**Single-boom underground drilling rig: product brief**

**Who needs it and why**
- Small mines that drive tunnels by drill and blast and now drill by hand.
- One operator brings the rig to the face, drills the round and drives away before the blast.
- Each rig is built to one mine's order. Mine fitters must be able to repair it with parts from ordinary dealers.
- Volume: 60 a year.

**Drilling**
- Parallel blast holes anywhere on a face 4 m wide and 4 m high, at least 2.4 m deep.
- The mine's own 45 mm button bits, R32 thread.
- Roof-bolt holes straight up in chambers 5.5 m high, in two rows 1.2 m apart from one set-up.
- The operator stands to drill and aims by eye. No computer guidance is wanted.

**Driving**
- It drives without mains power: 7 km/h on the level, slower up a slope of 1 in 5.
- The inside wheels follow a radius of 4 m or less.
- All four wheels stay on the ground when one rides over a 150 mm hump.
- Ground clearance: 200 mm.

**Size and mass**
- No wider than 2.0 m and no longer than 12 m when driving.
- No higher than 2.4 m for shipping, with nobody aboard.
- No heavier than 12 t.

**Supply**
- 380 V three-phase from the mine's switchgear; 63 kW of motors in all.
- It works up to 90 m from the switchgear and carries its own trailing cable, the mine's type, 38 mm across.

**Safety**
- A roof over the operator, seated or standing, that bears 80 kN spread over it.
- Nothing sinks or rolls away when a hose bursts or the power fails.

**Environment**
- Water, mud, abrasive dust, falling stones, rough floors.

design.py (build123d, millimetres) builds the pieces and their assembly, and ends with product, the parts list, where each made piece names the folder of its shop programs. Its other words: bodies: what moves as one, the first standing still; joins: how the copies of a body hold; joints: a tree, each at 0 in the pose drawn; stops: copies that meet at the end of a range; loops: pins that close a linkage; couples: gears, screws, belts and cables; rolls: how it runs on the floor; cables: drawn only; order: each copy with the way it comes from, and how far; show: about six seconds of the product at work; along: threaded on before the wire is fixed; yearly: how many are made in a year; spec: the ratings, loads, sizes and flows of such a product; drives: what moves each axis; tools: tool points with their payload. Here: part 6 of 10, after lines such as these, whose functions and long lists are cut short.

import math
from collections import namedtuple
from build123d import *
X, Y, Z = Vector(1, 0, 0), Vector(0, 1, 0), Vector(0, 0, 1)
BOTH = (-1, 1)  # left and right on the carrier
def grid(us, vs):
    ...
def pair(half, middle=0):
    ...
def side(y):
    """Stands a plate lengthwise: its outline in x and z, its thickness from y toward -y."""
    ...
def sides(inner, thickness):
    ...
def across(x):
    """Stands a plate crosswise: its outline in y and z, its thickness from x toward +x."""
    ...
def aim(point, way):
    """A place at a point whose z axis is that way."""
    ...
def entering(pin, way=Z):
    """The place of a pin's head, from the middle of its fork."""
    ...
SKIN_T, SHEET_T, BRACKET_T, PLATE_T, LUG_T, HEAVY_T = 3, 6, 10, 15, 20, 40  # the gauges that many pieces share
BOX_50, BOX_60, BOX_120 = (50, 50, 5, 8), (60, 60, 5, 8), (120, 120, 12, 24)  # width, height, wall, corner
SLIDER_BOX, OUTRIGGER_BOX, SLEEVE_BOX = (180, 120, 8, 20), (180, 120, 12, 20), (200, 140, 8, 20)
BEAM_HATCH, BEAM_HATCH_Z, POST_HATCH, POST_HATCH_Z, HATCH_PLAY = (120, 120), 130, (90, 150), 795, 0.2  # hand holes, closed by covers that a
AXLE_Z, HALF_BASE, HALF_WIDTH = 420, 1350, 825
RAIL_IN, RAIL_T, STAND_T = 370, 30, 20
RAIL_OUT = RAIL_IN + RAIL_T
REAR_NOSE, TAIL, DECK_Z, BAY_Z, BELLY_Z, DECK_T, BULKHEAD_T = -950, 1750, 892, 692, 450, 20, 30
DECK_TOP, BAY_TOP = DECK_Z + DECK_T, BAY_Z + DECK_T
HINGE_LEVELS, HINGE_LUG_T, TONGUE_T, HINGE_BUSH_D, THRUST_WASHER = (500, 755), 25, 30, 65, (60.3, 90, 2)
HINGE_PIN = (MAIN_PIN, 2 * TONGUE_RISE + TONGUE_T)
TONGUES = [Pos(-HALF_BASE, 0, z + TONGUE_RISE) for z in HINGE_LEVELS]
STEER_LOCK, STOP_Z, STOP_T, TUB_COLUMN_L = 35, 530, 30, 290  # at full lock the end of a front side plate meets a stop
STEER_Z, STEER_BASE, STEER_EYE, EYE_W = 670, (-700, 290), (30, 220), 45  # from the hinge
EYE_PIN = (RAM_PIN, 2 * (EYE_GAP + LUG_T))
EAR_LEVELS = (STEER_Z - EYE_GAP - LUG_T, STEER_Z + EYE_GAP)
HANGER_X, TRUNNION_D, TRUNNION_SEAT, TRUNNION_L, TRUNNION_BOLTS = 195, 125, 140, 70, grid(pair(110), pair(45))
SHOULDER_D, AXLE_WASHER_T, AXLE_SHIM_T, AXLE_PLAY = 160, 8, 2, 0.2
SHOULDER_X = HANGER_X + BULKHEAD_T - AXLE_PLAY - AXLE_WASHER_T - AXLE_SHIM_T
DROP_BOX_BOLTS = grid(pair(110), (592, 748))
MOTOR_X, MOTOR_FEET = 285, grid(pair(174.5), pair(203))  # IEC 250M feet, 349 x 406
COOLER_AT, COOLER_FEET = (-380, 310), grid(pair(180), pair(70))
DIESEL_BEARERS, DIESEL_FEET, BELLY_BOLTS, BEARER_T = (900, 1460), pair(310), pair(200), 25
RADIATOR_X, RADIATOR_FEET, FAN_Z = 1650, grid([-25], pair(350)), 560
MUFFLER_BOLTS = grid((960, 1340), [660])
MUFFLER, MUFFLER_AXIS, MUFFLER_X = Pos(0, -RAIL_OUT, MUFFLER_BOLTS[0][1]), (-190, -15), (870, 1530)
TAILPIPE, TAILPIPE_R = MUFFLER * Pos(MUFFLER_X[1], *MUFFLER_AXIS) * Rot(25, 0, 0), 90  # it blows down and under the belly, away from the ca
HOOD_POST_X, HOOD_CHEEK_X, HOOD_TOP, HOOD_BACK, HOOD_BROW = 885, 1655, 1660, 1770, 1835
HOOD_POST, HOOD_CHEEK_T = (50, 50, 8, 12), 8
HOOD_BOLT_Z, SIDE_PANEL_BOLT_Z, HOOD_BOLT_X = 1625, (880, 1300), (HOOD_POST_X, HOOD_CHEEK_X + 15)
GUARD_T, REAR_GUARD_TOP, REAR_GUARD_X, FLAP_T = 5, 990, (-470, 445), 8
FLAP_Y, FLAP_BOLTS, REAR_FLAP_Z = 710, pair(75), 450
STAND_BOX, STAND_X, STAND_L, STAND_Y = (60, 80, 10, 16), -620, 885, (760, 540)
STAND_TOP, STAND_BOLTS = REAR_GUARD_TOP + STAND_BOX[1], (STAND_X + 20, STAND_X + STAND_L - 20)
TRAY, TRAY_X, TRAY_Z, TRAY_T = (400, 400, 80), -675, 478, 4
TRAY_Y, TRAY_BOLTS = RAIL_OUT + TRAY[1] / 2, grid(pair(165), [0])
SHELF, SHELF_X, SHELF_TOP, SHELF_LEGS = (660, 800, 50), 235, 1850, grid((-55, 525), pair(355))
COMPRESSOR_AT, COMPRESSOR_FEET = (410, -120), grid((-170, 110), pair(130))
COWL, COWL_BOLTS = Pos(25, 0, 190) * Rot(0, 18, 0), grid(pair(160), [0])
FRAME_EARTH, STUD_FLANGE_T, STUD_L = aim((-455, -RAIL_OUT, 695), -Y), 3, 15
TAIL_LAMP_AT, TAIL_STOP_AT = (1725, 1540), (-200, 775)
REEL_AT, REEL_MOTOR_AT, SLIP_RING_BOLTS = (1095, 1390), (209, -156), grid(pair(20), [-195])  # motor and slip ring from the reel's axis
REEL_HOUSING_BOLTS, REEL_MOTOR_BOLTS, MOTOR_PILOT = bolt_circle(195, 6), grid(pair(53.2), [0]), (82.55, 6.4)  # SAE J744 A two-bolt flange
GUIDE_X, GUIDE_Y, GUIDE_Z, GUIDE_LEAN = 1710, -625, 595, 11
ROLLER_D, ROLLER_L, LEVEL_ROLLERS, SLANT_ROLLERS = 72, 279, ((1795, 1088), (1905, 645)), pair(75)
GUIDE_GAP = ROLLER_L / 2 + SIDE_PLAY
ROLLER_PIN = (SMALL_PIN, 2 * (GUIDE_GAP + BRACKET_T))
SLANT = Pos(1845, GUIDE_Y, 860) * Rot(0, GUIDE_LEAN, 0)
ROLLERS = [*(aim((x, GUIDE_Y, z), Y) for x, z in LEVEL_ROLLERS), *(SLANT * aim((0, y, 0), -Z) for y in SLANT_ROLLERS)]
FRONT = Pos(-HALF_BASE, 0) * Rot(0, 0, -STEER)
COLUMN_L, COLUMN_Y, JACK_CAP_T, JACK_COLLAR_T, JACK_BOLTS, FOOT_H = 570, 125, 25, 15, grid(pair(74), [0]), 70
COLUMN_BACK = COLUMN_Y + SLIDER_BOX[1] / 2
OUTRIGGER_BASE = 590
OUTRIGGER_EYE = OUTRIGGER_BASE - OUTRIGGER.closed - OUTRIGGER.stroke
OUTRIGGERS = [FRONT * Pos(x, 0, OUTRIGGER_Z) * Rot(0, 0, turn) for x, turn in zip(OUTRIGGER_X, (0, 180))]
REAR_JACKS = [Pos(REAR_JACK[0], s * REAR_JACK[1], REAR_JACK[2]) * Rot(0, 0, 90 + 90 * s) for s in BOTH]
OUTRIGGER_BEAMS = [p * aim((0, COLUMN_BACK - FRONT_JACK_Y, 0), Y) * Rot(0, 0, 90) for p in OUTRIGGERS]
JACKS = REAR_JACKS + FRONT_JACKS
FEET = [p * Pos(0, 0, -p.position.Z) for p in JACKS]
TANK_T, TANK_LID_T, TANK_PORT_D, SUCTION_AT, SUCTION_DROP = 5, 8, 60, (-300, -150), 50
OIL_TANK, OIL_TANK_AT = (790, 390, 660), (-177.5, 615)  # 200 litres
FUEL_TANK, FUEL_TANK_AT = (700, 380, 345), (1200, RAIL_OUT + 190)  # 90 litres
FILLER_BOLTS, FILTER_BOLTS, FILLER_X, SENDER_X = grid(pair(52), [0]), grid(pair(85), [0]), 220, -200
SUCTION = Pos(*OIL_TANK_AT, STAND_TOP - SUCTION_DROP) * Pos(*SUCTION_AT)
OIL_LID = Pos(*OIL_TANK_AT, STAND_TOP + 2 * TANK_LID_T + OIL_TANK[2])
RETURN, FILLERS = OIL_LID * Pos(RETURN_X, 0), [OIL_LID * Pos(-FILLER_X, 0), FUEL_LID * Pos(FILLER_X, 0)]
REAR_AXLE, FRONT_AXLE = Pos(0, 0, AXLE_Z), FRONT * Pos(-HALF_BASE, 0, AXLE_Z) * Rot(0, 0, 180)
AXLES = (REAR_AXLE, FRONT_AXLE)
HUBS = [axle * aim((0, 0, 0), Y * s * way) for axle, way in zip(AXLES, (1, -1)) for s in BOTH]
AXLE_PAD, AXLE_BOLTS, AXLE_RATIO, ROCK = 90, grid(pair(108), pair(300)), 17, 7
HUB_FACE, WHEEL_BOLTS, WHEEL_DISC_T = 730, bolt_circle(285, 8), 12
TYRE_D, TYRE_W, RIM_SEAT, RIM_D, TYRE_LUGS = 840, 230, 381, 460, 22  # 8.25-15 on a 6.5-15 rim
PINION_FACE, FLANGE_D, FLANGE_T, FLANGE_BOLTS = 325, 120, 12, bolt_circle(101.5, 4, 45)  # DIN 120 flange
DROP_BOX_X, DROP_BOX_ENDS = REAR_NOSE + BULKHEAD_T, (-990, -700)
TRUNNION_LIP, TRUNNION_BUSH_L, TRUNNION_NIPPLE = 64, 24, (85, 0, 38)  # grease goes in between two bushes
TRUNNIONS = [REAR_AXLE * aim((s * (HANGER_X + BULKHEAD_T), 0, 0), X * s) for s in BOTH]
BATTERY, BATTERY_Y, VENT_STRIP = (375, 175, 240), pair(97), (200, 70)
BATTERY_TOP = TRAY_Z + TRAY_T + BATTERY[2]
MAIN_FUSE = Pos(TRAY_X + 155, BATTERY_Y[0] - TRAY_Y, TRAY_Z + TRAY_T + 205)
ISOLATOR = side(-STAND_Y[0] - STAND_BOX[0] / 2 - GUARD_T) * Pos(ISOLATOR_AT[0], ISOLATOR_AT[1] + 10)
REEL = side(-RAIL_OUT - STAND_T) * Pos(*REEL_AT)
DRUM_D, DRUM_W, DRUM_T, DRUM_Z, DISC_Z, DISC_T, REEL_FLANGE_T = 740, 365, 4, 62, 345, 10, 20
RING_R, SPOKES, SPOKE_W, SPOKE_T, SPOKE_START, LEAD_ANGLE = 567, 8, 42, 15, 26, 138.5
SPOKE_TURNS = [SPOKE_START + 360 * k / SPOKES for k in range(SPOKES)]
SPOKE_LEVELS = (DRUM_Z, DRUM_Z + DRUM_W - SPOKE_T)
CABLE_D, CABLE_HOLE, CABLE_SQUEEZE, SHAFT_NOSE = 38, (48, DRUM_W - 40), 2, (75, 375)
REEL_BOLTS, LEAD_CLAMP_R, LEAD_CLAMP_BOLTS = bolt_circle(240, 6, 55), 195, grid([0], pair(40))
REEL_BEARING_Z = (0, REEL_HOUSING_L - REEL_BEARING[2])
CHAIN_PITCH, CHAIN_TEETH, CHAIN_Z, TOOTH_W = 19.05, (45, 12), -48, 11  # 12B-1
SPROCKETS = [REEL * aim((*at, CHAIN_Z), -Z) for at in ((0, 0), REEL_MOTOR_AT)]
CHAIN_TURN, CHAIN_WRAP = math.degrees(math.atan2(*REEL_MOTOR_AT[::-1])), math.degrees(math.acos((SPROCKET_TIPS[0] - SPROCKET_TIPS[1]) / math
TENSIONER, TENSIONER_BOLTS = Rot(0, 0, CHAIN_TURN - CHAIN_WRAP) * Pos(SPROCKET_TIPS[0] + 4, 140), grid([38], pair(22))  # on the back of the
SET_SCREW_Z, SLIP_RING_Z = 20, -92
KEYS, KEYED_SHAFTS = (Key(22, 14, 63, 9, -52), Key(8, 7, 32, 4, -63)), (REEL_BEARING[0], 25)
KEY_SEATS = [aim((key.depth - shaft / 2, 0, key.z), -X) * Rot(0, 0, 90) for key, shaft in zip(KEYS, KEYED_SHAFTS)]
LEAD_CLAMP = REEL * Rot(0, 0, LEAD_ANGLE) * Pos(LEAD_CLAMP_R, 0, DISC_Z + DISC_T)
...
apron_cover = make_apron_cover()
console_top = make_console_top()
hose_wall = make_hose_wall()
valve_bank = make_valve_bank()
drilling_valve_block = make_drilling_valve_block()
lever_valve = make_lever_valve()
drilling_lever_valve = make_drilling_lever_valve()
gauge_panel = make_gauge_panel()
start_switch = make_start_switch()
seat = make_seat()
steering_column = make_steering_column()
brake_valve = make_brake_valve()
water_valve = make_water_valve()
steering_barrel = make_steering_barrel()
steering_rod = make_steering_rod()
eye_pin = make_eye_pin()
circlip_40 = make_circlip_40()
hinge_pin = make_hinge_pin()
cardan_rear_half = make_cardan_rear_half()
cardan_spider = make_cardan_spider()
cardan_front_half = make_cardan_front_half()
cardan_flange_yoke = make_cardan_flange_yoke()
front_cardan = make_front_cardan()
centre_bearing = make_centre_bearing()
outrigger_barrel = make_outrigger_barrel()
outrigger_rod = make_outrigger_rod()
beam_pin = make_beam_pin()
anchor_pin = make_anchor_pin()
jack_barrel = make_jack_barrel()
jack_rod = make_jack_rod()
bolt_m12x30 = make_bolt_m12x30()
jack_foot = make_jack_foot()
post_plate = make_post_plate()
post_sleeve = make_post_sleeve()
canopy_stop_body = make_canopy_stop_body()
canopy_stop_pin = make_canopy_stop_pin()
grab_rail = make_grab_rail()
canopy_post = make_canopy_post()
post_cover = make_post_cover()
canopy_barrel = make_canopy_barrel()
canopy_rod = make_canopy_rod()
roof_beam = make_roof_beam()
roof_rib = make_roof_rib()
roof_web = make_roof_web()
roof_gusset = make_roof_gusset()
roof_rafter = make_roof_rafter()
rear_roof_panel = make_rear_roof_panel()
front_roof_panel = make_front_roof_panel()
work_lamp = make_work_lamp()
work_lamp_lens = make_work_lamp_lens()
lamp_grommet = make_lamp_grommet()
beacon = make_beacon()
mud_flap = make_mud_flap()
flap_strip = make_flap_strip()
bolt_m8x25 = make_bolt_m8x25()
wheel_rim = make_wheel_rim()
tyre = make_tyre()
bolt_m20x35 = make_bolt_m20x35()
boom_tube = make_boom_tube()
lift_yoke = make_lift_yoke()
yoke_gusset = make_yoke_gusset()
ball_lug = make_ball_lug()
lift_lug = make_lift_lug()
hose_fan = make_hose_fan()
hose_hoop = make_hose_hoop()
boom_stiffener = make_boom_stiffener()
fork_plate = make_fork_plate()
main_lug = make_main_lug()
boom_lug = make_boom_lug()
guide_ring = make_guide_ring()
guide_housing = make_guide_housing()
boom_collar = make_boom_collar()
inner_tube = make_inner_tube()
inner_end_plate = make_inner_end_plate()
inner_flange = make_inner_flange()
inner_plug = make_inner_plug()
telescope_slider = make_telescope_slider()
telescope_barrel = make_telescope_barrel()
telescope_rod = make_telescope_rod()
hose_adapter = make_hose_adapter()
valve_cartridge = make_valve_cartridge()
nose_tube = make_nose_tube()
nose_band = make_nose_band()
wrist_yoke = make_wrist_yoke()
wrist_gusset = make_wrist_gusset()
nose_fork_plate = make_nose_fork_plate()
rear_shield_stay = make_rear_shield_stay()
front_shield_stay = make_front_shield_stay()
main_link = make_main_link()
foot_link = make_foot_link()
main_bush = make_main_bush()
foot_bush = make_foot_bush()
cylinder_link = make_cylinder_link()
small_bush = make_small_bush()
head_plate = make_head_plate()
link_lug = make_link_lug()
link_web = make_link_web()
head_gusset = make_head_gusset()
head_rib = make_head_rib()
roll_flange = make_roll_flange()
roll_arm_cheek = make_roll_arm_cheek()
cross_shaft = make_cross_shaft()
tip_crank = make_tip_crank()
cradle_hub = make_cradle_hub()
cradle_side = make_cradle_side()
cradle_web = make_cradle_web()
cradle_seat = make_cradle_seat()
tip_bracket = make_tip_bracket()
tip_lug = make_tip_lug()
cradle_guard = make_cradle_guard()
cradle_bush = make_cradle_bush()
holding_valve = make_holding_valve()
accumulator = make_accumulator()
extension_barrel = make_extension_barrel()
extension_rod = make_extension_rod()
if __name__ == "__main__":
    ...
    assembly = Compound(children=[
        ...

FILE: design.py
        *[Pos(-HALF_BASE, 0, STOP_Z + STOP_T / 2) * Rot(90 - 90 * s, 0, 0) * Pos(0, 0, -STOP_T / 2) * steering_stop for s in BOTH],  # Steering stop
        Pos(0, 0, DECK_Z) * deck,  # Deck-1
        Pos(0, 0, BAY_Z) * radiator_shelf,  # Radiator shelf-1
        *[Pos(0, y) * rear_mudguard for y in (-RAIL_OUT, HALF_WIDTH - GUARD_T)],  # Rear mudguard
        *[p * rear_mudguard_lip for p in sides(HALF_WIDTH - GUARD_T, GUARD_T)],  # Rear mudguard lip
        *[across(STAND_X) * Pos(s * y, STAND_TOP - STAND_BOX[1] / 2) * stand_rail for s in BOTH for y in STAND_Y],  # Stand rail
        *[Pos(TRAY_X, s * TRAY_Y, TRAY_Z) * side_tray for s in BOTH],  # Side tray
        *[Pos(TRAY_X, s * RAIL_OUT, TRAY_Z) * Rot(0, 0, 90 - 90 * s) * across(x) * tray_gusset for s in BOTH for x in (-TRAY[0] / 2 - TRAY_T, TRAY[0] / 2)],  # Tray gusset
        FRAME_EARTH * earth_stud,  # Earth stud-1
        side(-STAND_Y[0] - STAND_BOX[0] / 2) * Pos(0, 10) * isolator_bracket,  # Isolator bracket-1
        *[Pos(x, y, DECK_TOP) * shelf_leg for x, y in SHELF_LEGS],  # Shelf leg
        aim((SHELF_X, 0, SHELF_TOP), -Z) * compressor_shelf,  # Compressor shelf-1
        *[Pos(HOOD_POST_X, s * (RAIL_OUT - HOOD_POST[1] / 2), BAY_Z) * Rot(0, 0, 90 - 90 * s) * hood_post for s in BOTH],  # Hood post
        *[p * hood_cheek for p in sides(RAIL_OUT - HOOD_CHEEK_T, HOOD_CHEEK_T)],  # Hood cheek
        Pos(0, 0) * hood_back,  # Hood back-1
        across(HOOD_BACK - SKIN_T - 2) * grille,  # Grille-1
        *[Pos(TAIL_LAMP_AT[0], s * RAIL_OUT, TAIL_LAMP_AT[1]) * Rot(0, 0, 90 - 90 * s) * tail_lamp_guard for s in BOTH],  # Tail lamp guard
        side(-RAIL_OUT) * Pos(*REEL_AT) * reel_stand,  # Reel stand-1
        side(-RAIL_OUT - STAND_T) * stand_border,  # Stand border-1
        *[side(-RAIL_OUT - STAND_T) * Pos(GUIDE_X, GUIDE_Z - BRACKET_T - k * BOX_60[1]) * guide_arm for k in (1.5, 0.5)],  # Guide arm
        Pos(0, 0, GUIDE_Z - BRACKET_T) * guide_shelf,  # Guide shelf-1
        *[Pos(GUIDE_X + BOX_60[0] / 2, GUIDE_Y, GUIDE_Z - BRACKET_T) * p * guide_gusset for p in sides(GUIDE_GAP, BRACKET_T)],  # Guide gusset
        *[Pos(0, GUIDE_Y) * p * guide_cheek for p in sides(GUIDE_GAP, BRACKET_T)],  # Guide cheek
        *[SLANT * Pos(0, 0, z) * guide_bridge for z in (-GUIDE_GAP - BRACKET_T, GUIDE_GAP)],  # Guide bridge
        Pos(0, 0) * side_guard,  # Side guard-1
        *[p * aim((0, COLUMN_BACK, z), Y) * jack_stub for p in REAR_JACKS for z in (-90, -420)],  # Jack stub
        *[p * outrigger_beam for p in OUTRIGGER_BEAMS],  # Outrigger beam
        *[p * hatch_seat(BEAM_HATCH_Z) * beam_cover for p in OUTRIGGER_BEAMS],  # Beam cover
        *[p * Pos(0, COLUMN_Y, -COLUMN_L) * jack_column for p in JACKS],  # Jack column
        *[p * jack_cap for p in JACKS],  # Jack cap
        *[p * Pos(0, 0, -COLUMN_L - JACK_COLLAR_T) * jack_collar for p in JACKS],  # Jack collar
        *[p * across(x) * jack_gusset for p in JACKS for x in (-70, 60)],  # Jack gusset
        Pos(*FUEL_TANK_AT, BELLY_Z) * fuel_tank_floor,  # Fuel tank floor-1
        *[Pos(*FUEL_TANK_AT, BELLY_Z + TANK_LID_T) * Rot(0, 0, turn) * fuel_tank_wall for turn in (0, 180)],  # Fuel tank wall
        Pos(*FUEL_TANK_AT, BELLY_Z + TANK_LID_T + FUEL_TANK[2]) * fuel_tank_top,  # Fuel tank top-1
        Pos(*OIL_TANK_AT, STAND_TOP) * oil_tank_floor,  # Oil tank floor-1
        SUCTION * suction_valve,  # Suction valve-1
        Pos(*OIL_TANK_AT, STAND_TOP + TANK_LID_T) * across(0) * oil_tank_baffle,  # Oil tank baffle-1
        *[Pos(*OIL_TANK_AT, STAND_TOP + TANK_LID_T) * Rot(0, 0, turn) * oil_tank_wall for turn in (0, 180)],  # Oil tank wall
        OIL_LID * Pos(0, 0, -TANK_LID_T) * oil_tank_top,  # Oil tank top-1
        FRAME_EARTH * Pos(0, 0, STUD_FLANGE_T) * nut_m8,  # Nut M8-1
        *[p * hinge_bush for p in TONGUES],  # Hinge bush
        *[p * Pos(0, 0, z) * thrust_washer for p in TONGUES for z in (-THRUST_WASHER[2], TONGUE_T)],  # Thrust washer
        *[p * axle_housing for p in AXLES],  # Axle housing
        *[p * axle_hub for p in HUBS],  # Axle hub
        *[p * axle_pinion for p in AXLES],  # Axle pinion
        *[p * trunnion_housing for p in TRUNNIONS],  # Trunnion housing
        *[REAR_AXLE * aim(X * s * SHOULDER_X, X * s) * axle_shim for s in BOTH],  # Axle shim
        *[REAR_AXLE * aim(X * s * (SHOULDER_X + AXLE_SHIM_T), X * s) * axle_thrust_washer for s in BOTH],  # Axle thrust washer
        *[p * Pos(0, 0, z) * trunnion_bush for p in TRUNNIONS for z in (TRUNNION_LIP - TRUNNION_BUSH_L, 1)],  # Trunnion bush
        *[p * aim(TRUNNION_NIPPLE, X) * grease_nipple for p in TRUNNIONS],  # Grease nipple
        *[p * Pos(u, v, 25) * bolt_m20x50 for p in TRUNNIONS for u, v in TRUNNION_BOLTS],  # Thread lock bolt M20x50
        Pos(DROP_BOX_X, 0, AXLE_Z) * drop_box,  # Drop box-1
        REAR_AXLE * drop_box_shaft,  # Drop box shaft-1
        *[aim((REAR_NOSE, *p), -X) * bolt_m20x50 for p in DROP_BOX_BOLTS],  # Thread lock bolt M20x50
        REAR_AXLE * rear_cardan,  # Rear cardan-1
        *[REAR_AXLE * aim((x, *p), way) * Pos(0, 0, FLANGE_T) * bolt_m10x25 for x, way in ((DROP_BOX_ENDS[1], X), (-PINION_FACE, -X))
            for p in FLANGE_BOLTS],  # Thread lock bolt M10x25
        Pos(0, 0, BELLY_Z + BEARER_T) * diesel_engine,  # Diesel engine-1
        *[Pos(x, y, BELLY_Z + BEARER_T + 15) * bolt_m16x35 for x, y in grid(DIESEL_BEARERS, DIESEL_FEET)],  # Thread lock bolt M16x35
        Pos(0, 0, BELLY_Z - BEARER_T) * belly_guard,  # Belly guard-1
        *[aim((*p, BELLY_Z - BEARER_T), -Z) * bolt_m16x45 for p in grid(DIESEL_BEARERS, BELLY_BOLTS)],  # Thread lock bolt M16x45
        Pos(RADIATOR_X, 0, BAY_TOP) * radiator,  # Radiator-1
        *[Pos(RADIATOR_X + x, y, BAY_TOP + 10) * bolt_m12x25 for x, y in RADIATOR_FEET],  # Thread lock bolt M12x25
        MUFFLER * exhaust_cleaner,  # Exhaust cleaner-1
        TAILPIPE * Rot(0, 90, 0) * tailpipe,  # Tailpipe-1
        *[aim((x, -RAIL_OUT - 10, z), -Y) * bolt_m12x25 for x, z in MUFFLER_BOLTS],  # Thread lock bolt M12x25
        Pos(MOTOR_X, 0, DECK_TOP) * main_motor,  # Main motor-1
        Pos(MOTOR_X - 330, 0, DECK_TOP + 250) * pump_stack,  # Pump stack-1
        *[Pos(MOTOR_X + x, y, DECK_TOP + 30) * bolt_m20x50 for x, y in MOTOR_FEET],  # Thread lock bolt M20x50
        Pos(*COOLER_AT, DECK_TOP) * oil_cooler,  # Oil cooler-1
        *[Pos(*COOLER_AT, DECK_TOP + 10) * Pos(*p) * bolt_m10x25 for p in COOLER_FEET[::2]],  # Thread lock bolt M10x25
        Pos(TRAY_X, TRAY_Y, TRAY_Z + TRAY_T) * water_pump,  # Water pump-1
        *[Pos(TRAY_X + x, TRAY_Y, TRAY_Z + TRAY_T + 10) * bolt_m10x25 for x, _ in TRAY_BOLTS],  # Thread lock bolt M10x25
        *[Pos(TRAY_X, y - TRAY_Y, TRAY_Z + TRAY_T) * battery for y in BATTERY_Y],  # Battery
        MAIN_FUSE * main_fuse,  # Main fuse-1
        Pos(TRAY_X, -TRAY_Y, BATTERY_TOP) * battery_cover,  # Battery cover-1
        *[Pos(TRAY_X + x, -TRAY_Y, BATTERY_TOP + SHEET_T) * battery_bolt for x, _ in TRAY_BOLTS],  # Battery bolt
        *[aim((TRAY_X + x, s * TRAY_Y, TRAY_Z), -Z) * nut_m10 for s in BOTH for x, _ in TRAY_BOLTS],  # Nut M10
        ISOLATOR * battery_isolator,  # Battery isolator-1
        ISOLATOR * aim((0, 0, -GUARD_T), -Z) * panel_nut,  # Panel nut-1
        *[Pos(x, y, STAND_TOP + TANK_LID_T) * bolt_m10x20 for x, y in grid(STAND_BOLTS, STAND_Y)],  # Thread lock bolt M10x20
        *[p * filler_cap for p in FILLERS],  # Filler cap
        *[p * Pos(*q, 6) * bolt_m8x16 for p in FILLERS for q in FILLER_BOLTS],  # Thread lock bolt M8x16
        RETURN * return_filter,  # Return filter-1
        *[RETURN * Pos(*p, 6) * bolt_m8x16 for p in FILTER_BOLTS],  # Thread lock bolt M8x16
        Pos(*COMPRESSOR_AT, SHELF_TOP) * compressor,  # Compressor-1
        Pos(*COMPRESSOR_AT, SHELF_TOP) * COWL * compressor_cowl,  # Compressor cowl-1
        *[Pos(*COMPRESSOR_AT, SHELF_TOP) * COWL * Pos(*p, SKIN_T) * bolt_m8x16 for p in COWL_BOLTS],  # Thread lock bolt M8x16
        *[Pos(*COMPRESSOR_AT, SHELF_TOP) * aim((x, y, -TRAY_T), -Z) * bolt_m10x20 for x, y in COMPRESSOR_FEET],  # Thread lock bolt M10x20
        REEL * reel_bearing_housing,  # Reel bearing housing-1
        *[REEL * Pos(0, 0, z) * reel_bearing_outer_ring for z in REEL_BEARING_Z],  # Reel bearing outer ring
        *[REEL * Pos(0, 0, z) * reel_bearing_inner_ring for z in REEL_BEARING_Z],  # Reel bearing inner ring
        REEL * reel_shaft,  # Reel shaft-1
        REEL * Pos(0, 0, DISC_Z - REEL_FLANGE_T) * reel_flange,  # Reel flange-1
        REEL * Pos(0, 0, DRUM_Z) * Rot(0, 0, LEAD_ANGLE) * reel_drum,  # Reel drum-1
        REEL * Pos(0, 0, DISC_Z) * reel_disc,  # Reel disc-1
        *[REEL * Rot(0, 0, turn) * Pos(DRUM_D / 2 - DRUM_T - 0.1, 0, DISC_Z + DISC_T) * side(SHEET_T / 2) * reel_gusset for turn in SPOKE_TURNS],  # Reel gusset
        *[REEL * Pos(0, 0, z) * Rot(0, 0, turn) * reel_spoke for z in SPOKE_LEVELS for turn in SPOKE_TURNS],  # Reel spoke
        *[REEL * Pos(0, 0, z + SPOKE_T / 2) * Rot(90, 0, 0) * reel_ring for z in SPOKE_LEVELS],  # Reel ring
        *[REEL * Pos(*p, 20) * bolt_m16x40 for p in REEL_HOUSING_BOLTS],  # Thread lock bolt M16x40
        REEL * Pos(0, 0, -2.6) * circlip_80,  # Circlip 80-1
        REEL * Pos(*REEL_MOTOR_AT) * reel_motor,  # Reel motor-1
        REEL * Pos(*REEL_MOTOR_AT) * reel_motor_shaft,  # Reel motor shaft-1
        *[REEL * Pos(*REEL_MOTOR_AT) * Pos(*p, 15) * bolt_m12x35 for p in REEL_MOTOR_BOLTS],  # Thread lock bolt M12x35
        REEL * KEY_SEATS[0] * reel_key,  # Reel key-1
        REEL * Pos(*REEL_MOTOR_AT) * KEY_SEATS[1] * motor_key,  # Motor key-1
        SPROCKETS[0] * reel_sprocket,  # Reel sprocket-1
        SPROCKETS[1] * motor_sprocket,  # Motor sprocket-1
        *[p * aim((shaft / 2 + 16, 0, SET_SCREW_Z), X) * set_screw for p, shaft in zip(SPROCKETS, KEYED_SHAFTS)],  # Set screw
        REEL * Pos(0, 0, CHAIN_Z) * Rot(0, 0, CHAIN_TURN) * reel_chain,  # Reel chain-1
        REEL * TENSIONER * chain_tensioner,  # Chain tensioner-1
        REEL * slip_ring_stator,  # Slip ring stator-1
        REEL * slip_ring_rotor,  # Slip ring rotor-1
        *[REEL * Pos(*p) * bolt_m10x35 for p in SLIP_RING_BOLTS],  # Thread lock bolt M10x35
        REEL * aim((46, 0, SLIP_RING_Z - 13), X) * set_screw,  # Set screw-3
        *[REEL * Pos(*p, DISC_Z + DISC_T + WASHER_T) * bolt_m16x35 for p in REEL_BOLTS],  # Thread lock bolt M16x35
        REEL * Pos(0, 0, DRUM_Z + DRUM_W / 2) * trailing_cable,  # Trailing cable-1
        LEAD_CLAMP * lead_clamp,  # Lead clamp-1
        REEL * Pos(0, 0, SHAFT_NOSE[1]) * hub_ring,  # Hub ring-1
        REEL * Rot(0, 0, LEAD_ANGLE) * aim((DRUM_D / 2, 0, DRUM_Z + CABLE_HOLE[1]), -X) * drum_grommet,  # Drum grommet-1
        *[LEAD_CLAMP * Pos(*p, 2) * bolt_m8x16 for p in LEAD_CLAMP_BOLTS],  # Thread lock bolt M8x16
        *[p * Pos(0, 0, -ROLLER_L / 2) * guide_roller for p in ROLLERS],  # Guide roller
        *[p * Pos(0, 0, -ROLLER_PIN[1] / 2) * roller_pin for p in ROLLERS],  # Roller pin
        *[p * Pos(0, 0, -ROLLER_PIN[1] / 2) * clip_seat(ROLLER_PIN) * circlip_30 for p in ROLLERS],  # Circlip 30
        side(RAIL_OUT + SKIN_T) * hood_side,  # Hood side-1
        *[aim((x, RAIL_OUT + SKIN_T, z), Y) * bolt_m8x16 for x, z in grid(HOOD_BOLT_X, SIDE_PANEL_BOLT_Z)],  # Thread lock bolt M8x16
        Pos(0, 0) * hood_top,  # Hood top-1
        Pos(HATCH_X, 0, HOOD_TOP) * air_scoop,  # Air scoop-1
        *[aim((x, s * (RAIL_OUT + SKIN_T), HOOD_BOLT_Z), Y * s) * bolt_m8x16 for s, x in grid(BOTH, HOOD_BOLT_X)],  # Thread lock bolt M8x16
        *[p * tail_lamp for p in TAIL_LAMPS],  # Tail lamp
        *[p * aim((u, v, -HOOD_CHEEK_T), -Z) * bolt_m8x16 for p in TAIL_LAMPS for u, v in LAMP_BOLTS],  # Thread lock bolt M8x16
        TAIL_STOP * stop_button,  # Stop button-1
        TAIL_STOP * aim((0, 0, -SKIN_T), -Z) * panel_nut,  # Panel nut-2
        Pos(CABINET_X, CABINET_Y, STAND_TOP) * cabinet_floor,  # Cabinet floor-1
        Pos(CABINET_X, CABINET_Y, STAND_TOP + CABINET_FLOOR_T) * cabinet_body,  # Cabinet body-1
        *[GEAR_PLATE * aim((u, 0, -GEAR_PLATE_T - GEAR_BAR[1] / 2), Y) * gear_plate_bar for u in pair(385)],  # Gear plate bar
        GEAR_PLATE * Pos(0, 0, -GEAR_PLATE_T) * gear_plate,  # Gear plate-1
        CABINET * cabinet_front,  # Cabinet front-1
        EARTHS[0] * earth_stud,  # Earth stud-2
        CABINET_TOP * cabinet_rim,  # Cabinet rim-1
        *[p * door_hinge_pin_half for p in DOOR_HINGES],  # Door hinge pin half
        DOORS[0] * left_door,  # Left door-1
        DOORS[0] * Pos(DOOR[0] / 2 + DOOR_GAP, 0, -DOOR[2] - 1.5) * door_lap,  # Door lap-1
        DOORS[1] * right_door,  # Right door-1
        *[p * door_hinge_socket_half for p in DOOR_HINGES],  # Door hinge socket half
        *[p * earth_stud for p in EARTHS[1:]],  # Earth stud
        EARTHS[1] * Pos(0, 0, STUD_FLANGE_T) * nut_m8,  # Nut M8-2
        *[DOORS[0] * Pos(*p) * panel_meter for p in METERS],  # Panel meter
        *[DOORS[0] * aim((u + a, v + b, -CABINET_T), -Z) * bolt_m5x10 for u, v in METERS for a, b in METER_BOLTS],  # Thread lock bolt M5x10
        DOORS[0] * Pos(*DOOR_BUTTONS[0]) * pilot_lamp,  # Pilot lamp-1
        DOORS[0] * Pos(*DOOR_BUTTONS[1]) * selector_switch,  # Selector switch-1
        DOORS[0] * Pos(*DOOR_BUTTONS[2]) * stop_button,  # Stop button-2
        *[DOORS[0] * aim((*p, -CABINET_T), -Z) * panel_nut for p in DOOR_BUTTONS],  # Panel nut
        EARTHS[2] * Pos(0, 0, STUD_FLANGE_T) * nut_m8,  # Nut M8-3
        LOCK * lock_barrel,  # Lock barrel-1
        LOCK * lock_handle,  # Lock handle-1
        LOCK * aim((0, 0, -CABINET_T), -Z) * panel_nut,  # Panel nut-6
        *[Pos(x, -y, STAND_TOP + CABINET_FLOOR_T) * bolt_m10x20 for x, y in grid(STAND_BOLTS, STAND_Y)],  # Thread lock bolt M10x20
        *[GEAR_PLATE * Pos(*p) * main_breaker for p in SWITCHGEAR["breaker"][1]],  # Main breaker
        MAINS_HANDLE * mains_handle,  # Mains handle-1
        *[GEAR_PLATE * Pos(*p) * contactor for p in SWITCHGEAR["contactor"][1]],  # Contactor
        *[GEAR_PLATE * Pos(*p) * protection_relay for p in SWITCHGEAR["relay"][1]],  # Protection relay
        *[GEAR_PLATE * Pos(*p) * motor_starter for p in SWITCHGEAR["starter"][1]],  # Motor starter
        *[GEAR_PLATE * Pos(*p) * transformer for p in SWITCHGEAR["transformer"][1]],  # Transformer
        *[GEAR_PLATE * Pos(*p) * charger for p in SWITCHGEAR["charger"][1]],  # Charger
        *[GEAR_PLATE * Pos(*p) * terminal_rail for p in SWITCHGEAR["terminals"][1]],  # Terminal rail
        *[GEAR_PLATE * Pos(*p, 6) * bolt_m8x16 for p in GEAR_BOLTS],  # Thread lock bolt M8x16
        *[p * cable_gland for p in GLANDS],  # Cable gland
        *[p * aim((0, 0, -CABINET_T), -Z) * gland_nut for p in GLANDS],  # Gland nut
        EARTHS[0] * Pos(0, 0, STUD_FLANGE_T) * nut_m8,  # Nut M8-4
        *[CABINET * Pos(*p, FRAME_T - SEAL_SINK) * door_seal for p in DOORWAYS],  # Door seal
        LOCK * Pos(0, 0, TONGUE_Z - FRAME_T) * lock_tongue,  # Lock tongue-1
        LOCK * aim((0, 0, TONGUE_Z - FRAME_T), -Z) * bolt_m6x10,  # Thread lock bolt M6x10-1
        CABINET_TOP * aim((0, 0, GEAR_PLATE_T + CABINET_T), -Z) * rain_lid,  # Rain lid-1
        *[CABINET_TOP * Pos(*p, GEAR_PLATE_T + CABINET_T) * bolt_m8x16 for p in LID_BOLTS],  # Thread lock bolt M8x16
        FRONT * across(FRONT_BULKHEAD_X - BULKHEAD_T) * front_bulkhead,  # Front bulkhead-1

        *[FRONT * p * front_side_plate for p in sides(RAIL_IN, RAIL_T)],  # Front side plate
        *[FRONT * Pos(0, 0, z + HINGE_PIN[1] / 2) * p * hinge_lug for z in HINGE_LEVELS for p in cheeks(HINGE_PIN, HINGE_LUG_T)],  # Hinge lug
        *[FRONT * Pos(STEER_BASE[0], s * STEER_BASE[1], z) * Rot(0, 0, -90 * s) * steering_lug for s, z in grid(BOTH, EAR_LEVELS)],  # Steering lug
        FRONT * Pos(0, 0, AXLE_SEAT_Z) * front_belly_plate,  # Front belly plate-1
        *[FRONT_AXLE * Pos(0, 0, AXLE_PAD) * Rot(0, 0, turn) * axle_seat for turn in (0, 180)],  # Axle seat
        FRONT * across(SUPPORT_X) * boom_support_plate,  # Boom support plate-1
        FRONT * across(NOSE_X - RAIL_T) * nose_plate,  # Nose plate-1
        *[FRONT * Pos(0, 0, z) * nose_deck for z in (NOSE_Z[0] - BEARER_T, NOSE_Z[1])],  # Nose deck
        FRONT * across(-960) * front_cross_member,  # Front cross member-1
        FRONT * across(NOSE_BULKHEAD_X) * nose_bulkhead,  # Nose bulkhead-1
        *[FRONT * p * nose_web for p in sides(125, RAIL_T)],  # Nose web
        FRONT * Pos(0, 0, FLOOR_Z) * boom_shelf,  # Boom shelf-1
        *[p * outrigger_housing for p in HOUSING_MOUTHS],  # Outrigger housing
        *[p * Pos(0, 0, BRACKET_T) * housing_collar for p in HOUSING_MOUTHS],  # Housing collar
        *[q * wear_strip for p in HOUSING_MOUTHS for q in linings(p)],  # Wear strip
        FRONT * Pos(0, 0, FLOOR_Z) * floor_piece,  # Floor-1
        *[FRONT * Pos(SUPPORT_X + SUPPORT_T, 0) * p * support_rib for p in sides(RIB_Y, RIB_T)],  # Support rib
        *[FRONT * Pos(SUPPORT_X + SUPPORT_T, 0, BOOM_Z + z) * support_stiffener for z in (-188, 35)],  # Support stiffener
        *[a * KING_FORK * p * anchor_lug for a in FOOT_ANCHORS for p in cheeks(KING_PIN, FOOT_LUG_T)],  # Anchor lug
        *[PEDESTAL * KING_FORK * p * swing_lug for p in cheeks(KING_PIN, FOOT_LUG_T)],  # Swing lug
        *[a * KING_FORK * p * foot_web for a in FOOT_PIVOTS for p in sides(FOOT_WEB_Y, END_T)],  # Foot web
        *[FRONT * Pos(0, s * (RAIL_OUT + TUB_BEAM[1] / 2), FLOOR_TOP - TUB_COLUMN_L) * tub_column for s in BOTH],  # Tub column
        FRONT * side(TUB_BEAM_END) * Pos(0, FLOOR_TOP + TUB_BEAM[1] / 2) * tub_beam,  # Tub beam-1
        FRONT * Pos(0, 0, TUB_Z - TUB_FLOOR_T) * tub_floor,  # Tub floor-1
        FRONT * Pos(0, 0, TUB_Z) * tub_wall,  # Tub wall-1
        FRONT * Pos(TUB_RAIL_X, -TUB_RAIL_Y, TUB_Z) * tub_rail,  # Tub rail-1
        *[p * top_tread for p in STEPS],  # Top tread
        *[p * across(x - STEP_CHEEK_T / 2) * step_cheek for p in STEPS for x in pair(STEP_W / 2 - 12)],  # Step cheek
        *[p * low_tread for p in STEPS],  # Low tread
        *[FRONT * aim((x, s * RAIL_OUT, 705), Y * s) * mudguard_stay for s in BOTH for x in pair(410, -HALF_BASE)],  # Mudguard stay
        *[FRONT * Pos(-HALF_BASE, 0) * p * front_mudguard_lip for p in sides(FRONT_GUARD_IN - GUARD_T, GUARD_T)],  # Front mudguard lip
        *[FRONT * Pos(-HALF_BASE, s * FLAP_Y) * front_mudguard for s in BOTH],  # Front mudguard
        *[FRONT * Pos(-HALF_BASE, 0) * p * front_mudguard_lip for p in sides(HALF_WIDTH - GUARD_T, GUARD_T)],  # Front mudguard lip
        *[p * headlamp_hood for p in LAMP_BOXES],  # Headlamp hood
        *[p * q * headlamp_cheek for p in LAMP_BOXES for q in sides(LAMP_BOX[1] / 2 - STEP_T, STEP_T)],  # Headlamp cheek
        *[FRONT * Pos(CONSOLE_X[0] + BOX_50[0] / 2, s * (RAIL_OUT + BOX_50[1] / 2), 760) * console_leg for s in BOTH],  # Console leg
        FRONT * side(-CONSOLE_HALF) * left_console_side,  # Left console side-1
        FRONT * side(CONSOLE_HALF + GUARD_T) * console_side,  # Console side-1
        AIR_COCK * Pos(0, 0, -GUARD_T) * cock_plate,  # Cock plate-1
        AIR_COCK * air_cock,  # Air cock-1
        LUBRICATOR * shank_lubricator,  # Shank lubricator-1
        FRONT * across(CONSOLE_X[1]) * apron_cover,  # Apron cover-1
        FRONT * Pos(*DRILL_LEVERS_AT, LEDGE_Z) * drilling_lever_valve,  # Drilling lever valve-1
        FRONT * Pos(*BRAKE_AT, TUB_Z) * brake_valve,  # Brake valve-1
        FRONT * console_desk,  # Console desk-1
        FRONT * Pos(0, 0, CONSOLE_Z[1]) * console_top,  # Console top-1
        FRONT * across(HOSE_WALL_X) * hose_wall,  # Hose wall-1
        *[FRONT_AXLE * aim((x, y, AXLE_PAD - 25), -Z) * bolt_m20x50 for x, y in AXLE_BOLTS],  # Thread lock bolt M20x50
        *[p * valve_bank for p in BANKS],  # Valve bank
        *[p * Pos(u, v, 15) * bolt_m12x35 for p in BANKS for u, v in BANK_BOLTS],  # Thread lock bolt M12x35
        FRONT * Pos(*STACK_AT, FLOOR_TOP) * drilling_valve_block,  # Drilling valve block-1
        *[FRONT * Pos(*STACK_AT, FLOOR_TOP) * Pos(*p, 12) * bolt_m12x25 for p in STACK_BOLTS],  # Thread lock bolt M12x25
        *[FRONT * Pos(*p, LEDGE_Z) * lever_valve for p in LEVER_BANKS],  # Lever valve
        *[FRONT * aim((x, y + v, LEDGE_Z - CONSOLE_T), -Z) * bolt_m8x16 for x, y in LEVER_BANKS for _, v in LEVER_BOLTS],  # Thread lock bolt M8x16
        GAUGES * gauge_panel,  # Gauge panel-1
        *[GAUGES * aim((*p, -CONSOLE_T), -Z) * bolt_m8x16 for p in GAUGE_BOLTS],  # Thread lock bolt M8x16
        CONSOLE_STOP * stop_button,  # Stop button-3
        START_SWITCH * start_switch,  # Start switch-1
        *[p * aim((0, 0, -CONSOLE_T), -Z) * panel_nut for p in (CONSOLE_STOP, START_SWITCH)],  # Panel nut
        FRONT * Pos(*SEAT_AT, TUB_Z) * seat,  # Seat-1
        FRONT * Pos(*HELM_AT, TUB_Z) * steering_column,  # Steering column-1
        FRONT * Pos(*WATER_AT, TUB_Z) * water_valve,  # Water valve-1
        *[FRONT * Pos(*at, TUB_Z) * Pos(*p, 10) * bolt_m10x25 for at, spots in ((SEAT_AT, SEAT_BOLTS), (HELM_AT, HELM_BOLTS), (WATER_AT, WATER_BOLTS))
            for p in spots],  # Thread lock bolt M10x25
        *[leg.barrel * steering_barrel for leg in STEER_LEGS],  # Steering barrel
        *[leg.rod * steering_rod for leg in STEER_LEGS],  # Steering rod
        *[Pos(leg.barrel.position) * entering(EYE_PIN, -Z) * eye_pin for leg in STEER_LEGS],  # Eye pin
        *[Pos(leg.barrel.position) * entering(EYE_PIN, -Z) * clip_seat(EYE_PIN) * circlip_40 for leg in STEER_LEGS],  # Circlip 40
        *[p * hinge_pin for p in HINGE_PINS],  # Hinge pin
        *[leg.ball * entering(EYE_PIN, -Z) * eye_pin for leg in STEER_LEGS],  # Eye pin
        *[leg.ball * entering(EYE_PIN, -Z) * clip_seat(EYE_PIN) * circlip_40 for leg in STEER_LEGS],  # Circlip 40
        SPIDERS[0] * BACKWARD * cardan_rear_half,  # Cardan rear half-1
        *[p * cardan_spider for p in SPIDERS],  # Cardan spider
        SPIDERS[1] * cardan_front_half,  # Cardan front half-1
        *[p * cardan_flange_yoke for p in FLANGE_YOKES],  # Cardan flange yoke
        FRONT * Pos(0, 0, AXLE_Z) * front_cardan,  # Front cardan-1
        FRONT * Pos(CENTRE_BEARING_X, 0, AXLE_Z) * centre_bearing,  # Centre bearing-1
        *[REAR_AXLE * aim((DROP_BOX_ENDS[0] - FLANGE_T, *p), -X) * bolt_m10x25 for p in FLANGE_BOLTS],  # Thread lock bolt M10x25
        *[FRONT_AXLE * aim((-PINION_FACE - FLANGE_T, *p), -X) * bolt_m10x25 for p in FLANGE_BOLTS],  # Thread lock bolt M10x25
        *[p * Pos(0, OUTRIGGER_BASE) * Rot(0, 0, -90) * outrigger_barrel for p in OUTRIGGERS],  # Outrigger barrel
        *[p * Pos(0, OUTRIGGER_EYE) * Rot(0, 0, -90) * outrigger_rod for p in OUTRIGGERS],  # Outrigger rod
        *[p * Pos(0, OUTRIGGER_EYE) * entering(BEAM_PIN, -X) * beam_pin for p in OUTRIGGERS],  # Beam pin
        *[p * Pos(0, OUTRIGGER_EYE) * entering(BEAM_PIN, -X) * clip_seat(BEAM_PIN) * circlip_30 for p in OUTRIGGERS],  # Circlip 30
        *[p * Pos(0, OUTRIGGER_BASE) * entering(ANCHOR_PIN, -X) * anchor_pin for p in OUTRIGGERS],  # Anchor pin
        *[p * Pos(0, OUTRIGGER_BASE) * entering(ANCHOR_PIN, -X) * clip_seat(ANCHOR_PIN) * circlip_30 for p in OUTRIGGERS],  # Circlip 30
        *[p * DOWNWARD * jack_barrel for p in JACKS],  # Jack barrel
        *[p * Pos(0, 0, FOOT_H - 10) * DOWNWARD * jack_rod for p in FEET],  # Jack rod
        *[p * Pos(0, 0, JACK_CAP_T) * bolt_m20x50 for p in JACKS],  # Thread lock bolt M20x50
        *[p * aim((u, v, -COLUMN_L - 2 * JACK_COLLAR_T), -Z) * bolt_m12x30 for p in JACKS for u, v in JACK_BOLTS],  # Thread lock bolt M12x30
        *[p * jack_foot for p in FEET],  # Jack foot
        *[p * aim((0, 0, 35), -Z) * bolt_m20x50 for p in FEET],  # Thread lock bolt M20x50
        *[p * post_plate for p in POST_FEET],  # Post plate
        *[p * post_sleeve for p in SLEEVES],  # Post sleeve
        *[p * canopy_stop_body for p in CANOPY_STOPS],  # Canopy stop body
        *[p * canopy_stop_pin for p in CANOPY_STOPS],  # Canopy stop pin
        *[q * wear_strip for p in POST_FEET for q in linings(p * Pos(0, 0, POST_PLATE_T))],  # Wear strip
        *[p * Pos(-SLEEVE_BOX[0] / 2, 34 * s, 130) * Rot(0, -90, 0) * grab_rail for p, s in zip(POST_FEET, BOTH)],  # Grab rail
        *[p * canopy_post for p in POSTS],  # Canopy post
        *[p * hatch_seat(POST_HATCH_Z) * post_cover for p in POSTS],  # Post cover
        *[p * post_plate for p in POST_HEADS],  # Post plate
        *[p * Pos(0, 0, POST_PLATE_T) * Rot(0, -90, 0) * canopy_barrel for p in POST_FEET],  # Canopy barrel
        *[p * Rot(0, -90, 0) * canopy_rod for p in POST_HEADS],  # Canopy rod
        *[p * aim((0, 0, 0), -Z) * bolt_m16x40 for p in POST_FEET],  # Thread lock bolt M16x40
        *[p * Pos(0, 0, POST_PLATE_T) * bolt_m16x40 for p in POST_HEADS],  # Thread lock bolt M16x40
        FRONT * Pos(POST_X, 0, POST_TOP + POST_PLATE_T) * roof_beam,  # Roof beam-1
        *[FRONT * across(x) * roof_rib for x in ROOF_RIB_X[1:]],  # Roof rib
        *[FRONT * p * roof_web for p in sides(ROOF_RAFTER_Y, RAFTER_T)],  # Roof web
        *[FRONT * p * roof_gusset for p in sides(ROOF_GUSSET_Y, BRACKET_T)],  # Roof gusset
        *[FRONT * p * roof_rafter for p in sides(ROOF_RAFTER_Y, RAFTER_T)],  # Roof rafter
        FRONT * across(ROOF_RIB_X[0]) * roof_rib,  # Roof rib-3
        FRONT * rear_roof_panel,  # Rear roof panel-1
        FRONT * front_roof_panel,  # Front roof panel-1
        *[p * Pos(u, v, POST_PLATE_T) * bolt_m16x40 for p in POST_FEET for u, v in POST_BOLTS],  # Thread lock bolt M16x40
        *[p * aim((u, v, 0), -Z) * bolt_m16x40 for p in POST_HEADS for u, v in POST_BOLTS],  # Thread lock bolt M16x40
        *[p * work_lamp for p in WORK_LAMPS],  # Work lamp
        *[p * work_lamp_lens for p in WORK_LAMPS],  # Work lamp lens
        *[p * work_lamp for p in HEADLAMPS],  # Work lamp
        *[p * work_lamp_lens for p in HEADLAMPS],  # Work lamp lens
        *[p * aim((LAMP_BOX[0] / 2, 0, 25), -X) * lamp_grommet for p in LAMP_BOXES],  # Lamp grommet
        BEACON * beacon,  # Beacon-1
        *[p * Pos(u, v, SHEET_T) * bolt_m8x16 for p in (*WORK_LAMPS, BEACON) for u, v in WORK_LAMP_BOLTS],  # Thread lock bolt M8x16
        *[p * Pos(u, v, STEP_T) * bolt_m8x16 for p in HEADLAMPS for u, v in WORK_LAMP_BOLTS],  # Thread lock bolt M8x16
        *[p * mud_flap for p in FLAPS],  # Mud flap
        *[p * Pos(0, 0, FLAP_T) * flap_strip for p in FLAPS],  # Flap strip
        *[p * Pos(u, 0, FLAP_T + SKIN_T) * bolt_m8x25 for p in FLAPS for u in FLAP_BOLTS],  # Thread lock bolt M8x25
        *[p * aim((u, 0, -GUARD_T), -Z) * nut_m8 for p in FLAPS for u in FLAP_BOLTS],  # Nut M8
        *[p * Pos(0, 0, HUB_FACE) * wheel_rim for p in HUBS],  # Wheel rim
        *[p * Pos(0, 0, HALF_WIDTH - TYRE_W / 2) * tyre for p in HUBS],  # Tyre
        *[p * Pos(u, v, HUB_FACE + WHEEL_DISC_T) * bolt_m20x35 for p in HUBS for u, v in WHEEL_BOLTS],  # Thread lock bolt M20x35
        BOOM * across(TUBE_START) * boom_tube,  # Boom tube-1
        BOOM * across(LIFT_YOKE_X) * lift_yoke,  # Lift yoke-1
        *[BOOM * Pos(LIFT_YOKE_X + HEAVY_T, 0) * Rot(turn, 0, 0) * Pos(0, BOOM_TUBE[0] / 2, -YOKE_T / 2) * yoke_gusset for turn in GUSSET_TURNS],  # Yoke gusset
        *[leg.ball * BACKWARD * LEVEL_PIN * p * lift_lug for leg in LIFT_LEGS for p in cheeks(LIFT_BALL_PIN, LIFT_LUG_T)],  # Lift lug
        BOOM * across(FAN_X) * hose_fan,  # Hose fan-1
        *[BOOM * across(x) * hose_hoop for x in HOOP_X],  # Hose hoop
        *[BOOM * Rot(turn, 0, 0) * Pos(0, 0, BOOM_TUBE[0] / 2) * boom_stiffener for turn in pair(52)],  # Boom stiffener
        BOOM * across(LUG_REACH) * fork_plate,  # Fork plate-1
        *[BOOM * BACKWARD * LEVEL_PIN * p * boom_lug for p in cheeks(LIFT_PIN, HEAVY_T)],  # Boom lug
        BOOM * across(TUBE_END) * guide_ring,  # Guide ring-1
        *[p * guide_housing for p in GUIDE_HOUSINGS],  # Guide housing
        BOOM * across(GUIDE_END - GUIDE_T) * boom_collar,  # Boom collar-1
        BOOM * across(INNER_START) * inner_tube,  # Inner tube-1
        BOOM * aim((INNER_START, 0, 0), -X) * inner_end_plate,  # Inner end plate-1
        BOOM * across(YOKE_X - HEAVY_T) * inner_flange,  # Inner flange-1
        BOOM * across(YOKE_X - END_T) * inner_plug,  # Inner plug-1
        BOOM * across(SLIDER_X) * telescope_slider,  # Telescope slider-1
        *[BOOM * aim((SLIDER_X, *p), -X) * bolt_m12x30 for p in SLIDER_BOLTS],  # Thread lock bolt M12x30
        BOOM * Pos(YOKE_X - END_T, 0) * BACKWARD * telescope_barrel,  # Telescope barrel-1
        BOOM * Pos(TUBE_START, 0) * telescope_rod,  # Telescope rod-1
        *[p * hose_adapter for p in TELESCOPE_PORTS[:2]],  # Hose adapter
        *[p * valve_cartridge for p in TELESCOPE_PORTS[2:]],  # Valve cartridge
        BOOM * across(YOKE_X) * bolt_m20x50,  # Thread lock bolt M20x50-29
        BOOM * across(YOKE_X + HEAVY_T) * nose_tube,  # Nose tube-1
        BOOM * across(NOSE_BAND_X) * nose_band,  # Nose band-1
        BOOM * across(YOKE_X) * wrist_yoke,  # Wrist yoke-1
        *[BOOM * p * wrist_gusset for p in sides(WRIST_GUSSET_Y, PLATE_T)],  # Wrist gusset
        *[leg.ball * LEVEL_PIN * p * ball_lug for leg in WRIST_LEGS for p in cheeks(BALL_PIN, LUG_T)],  # Ball lug
        BOOM * across(BOOM_L - TUBE_START) * nose_fork_plate,  # Nose fork plate-1
        *[BOOM * Pos(BOOM_L, 0) * LEVEL_PIN * p * main_lug for p in cheeks(BOOM_PIN, MAIN_LUG_T)],  # Main lug
        BOOM * Pos(SHIELD_STAY_X[0] - 15, 0) * rear_shield_stay,  # Rear shield stay-1
        BOOM * Pos(SHIELD_STAY_X[1] - 15, 0) * front_shield_stay,  # Front shield stay-1
        *[p * foot_link for p in FOOT_LINKS],  # Foot link
        *[p * q * foot_bush for p in FOOT_LINKS for q in bush_seats(FOOT_LINK, FOOT_BOSS)],  # Foot bush
        WRIST_LINK * main_link,  # Main link-1
        *[WRIST_LINK * q * main_bush for q in bush_seats(MAIN_LINK)],  # Main bush
        *[p * cylinder_link for p in CYLINDER_LINKS],  # Cylinder link
        *[leg.link * q * small_bush for leg in WRIST_LEGS for q in bush_seats(SMALL_LINK)],  # Small bush
        HEAD * across(LUG_REACH) * head_plate,  # Head plate-1
        *[HEAD * BACKWARD * p * pivot_lug for p in cheeks(BOOM_PIN, MAIN_LUG_T)],  # Pivot lug
        *[HEAD * BACKWARD * p * pivot_web for p in sides(PIVOT_WEB_Y, LUG_T)],  # Pivot web
        *[a * p * link_lug for a in WRIST_ANCHORS for p in cheeks(LINK_PIN, MAIN_LUG_T)],  # Link lug
        *[a * p * link_web for a, p in zip(WRIST_ANCHORS, sides(LINK_LUG_R - BRACKET_T, BRACKET_T))],  # Link web
        *[HEAD * p * head_gusset for p in sides(WRIST_RAM_AT[0] - LINK_LUG_R - YOKE_T, YOKE_T)[::-1]],  # Head gusset
        *[ROLL * p * head_rib for p in sides(156, LUG_T)],  # Head rib
        ARM * across(-END_T) * roll_flange,  # Roll flange-1
        *[ARM * p * roll_arm_cheek for p in sides(ARM_CHEEK_Y, END_T)],  # Roll arm cheek
        CROSS * aim((0, 0, 0), Y) * cross_shaft,  # Cross shaft-1
        *[CRANK * LEVEL_PIN * p * tip_crank for p in cheeks(EYE_PIN, LUG_T)],  # Tip crank
        CRADLE * side(HUB_L / 2) * cradle_hub,  # Cradle hub-1
        *[CRADLE * p * cradle_side for p in sides(CRADLE_IN, CRADLE_T)],  # Cradle side
        CRADLE * Pos(740, 0, -25) * cradle_web,  # Cradle web-1
        *[CRADLE * Pos(x, 0, CRADLE_TOP) * cradle_seat for x in CRADLE_SEATS],  # Cradle seat
        CRADLE * side(-CRADLE_IN - CRADLE_T) * Pos(TIP_BASE[0] + BOX_120[0], TIP_BASE[1]) * tip_bracket,  # Tip bracket-1
        *[TIP_LEG.link * BACKWARD * LEVEL_PIN * p * tip_lug for p in cheeks(EYE_PIN, LUG_T)],  # Tip lug
        CRADLE * Plane((CRADLE_RAIL_AT[0], CRADLE_IN + CRADLE_T, CRADLE_RAIL_AT[1]), x_dir=-Z, z_dir=Y).location * cradle_guard,  # Cradle guard-1
        *[CRADLE * aim((0, s * HUB_L / 2, 0), -Y * s) * cradle_bush for s in BOTH],  # Cradle bush
        CRADLE * aim((0, 0, -HUB_D / 2), -Z) * grease_nipple,  # Grease nipple-3
        *[CRADLE_FACE * Pos(x, -z) * holding_valve for x, z in CRADLE_VALVES],  # Holding valve
        *[CRADLE_FACE * Pos(x, -z) * accumulator for x, z in ACCUMULATORS],  # Accumulator
        *[CRADLE_FACE * Pos(x, -z, 6) * bolt_m8x16 for x, z in [(x + u, z) for x, z in CRADLE_VALVES for u in pair(50)] + [(x, z + 42) for x,
            z in ACCUMULATORS]],  # Thread lock bolt M8x16
        CRADLE * Pos(EXTENSION_BASE[0], 0, EXTENSION_BASE[1]) * BACKWARD * extension_barrel,  # Extension barrel-1
        BEAM * Pos(0, 0, EXTENSION_Z) * BACKWARD * extension_rod,  # Extension rod-1
        CRADLE * Pos(EXTENSION_BASE[0], 0, EXTENSION_BASE[1]) * entering(ANCHOR_PIN, Y) * anchor_pin,  # Anchor pin-3
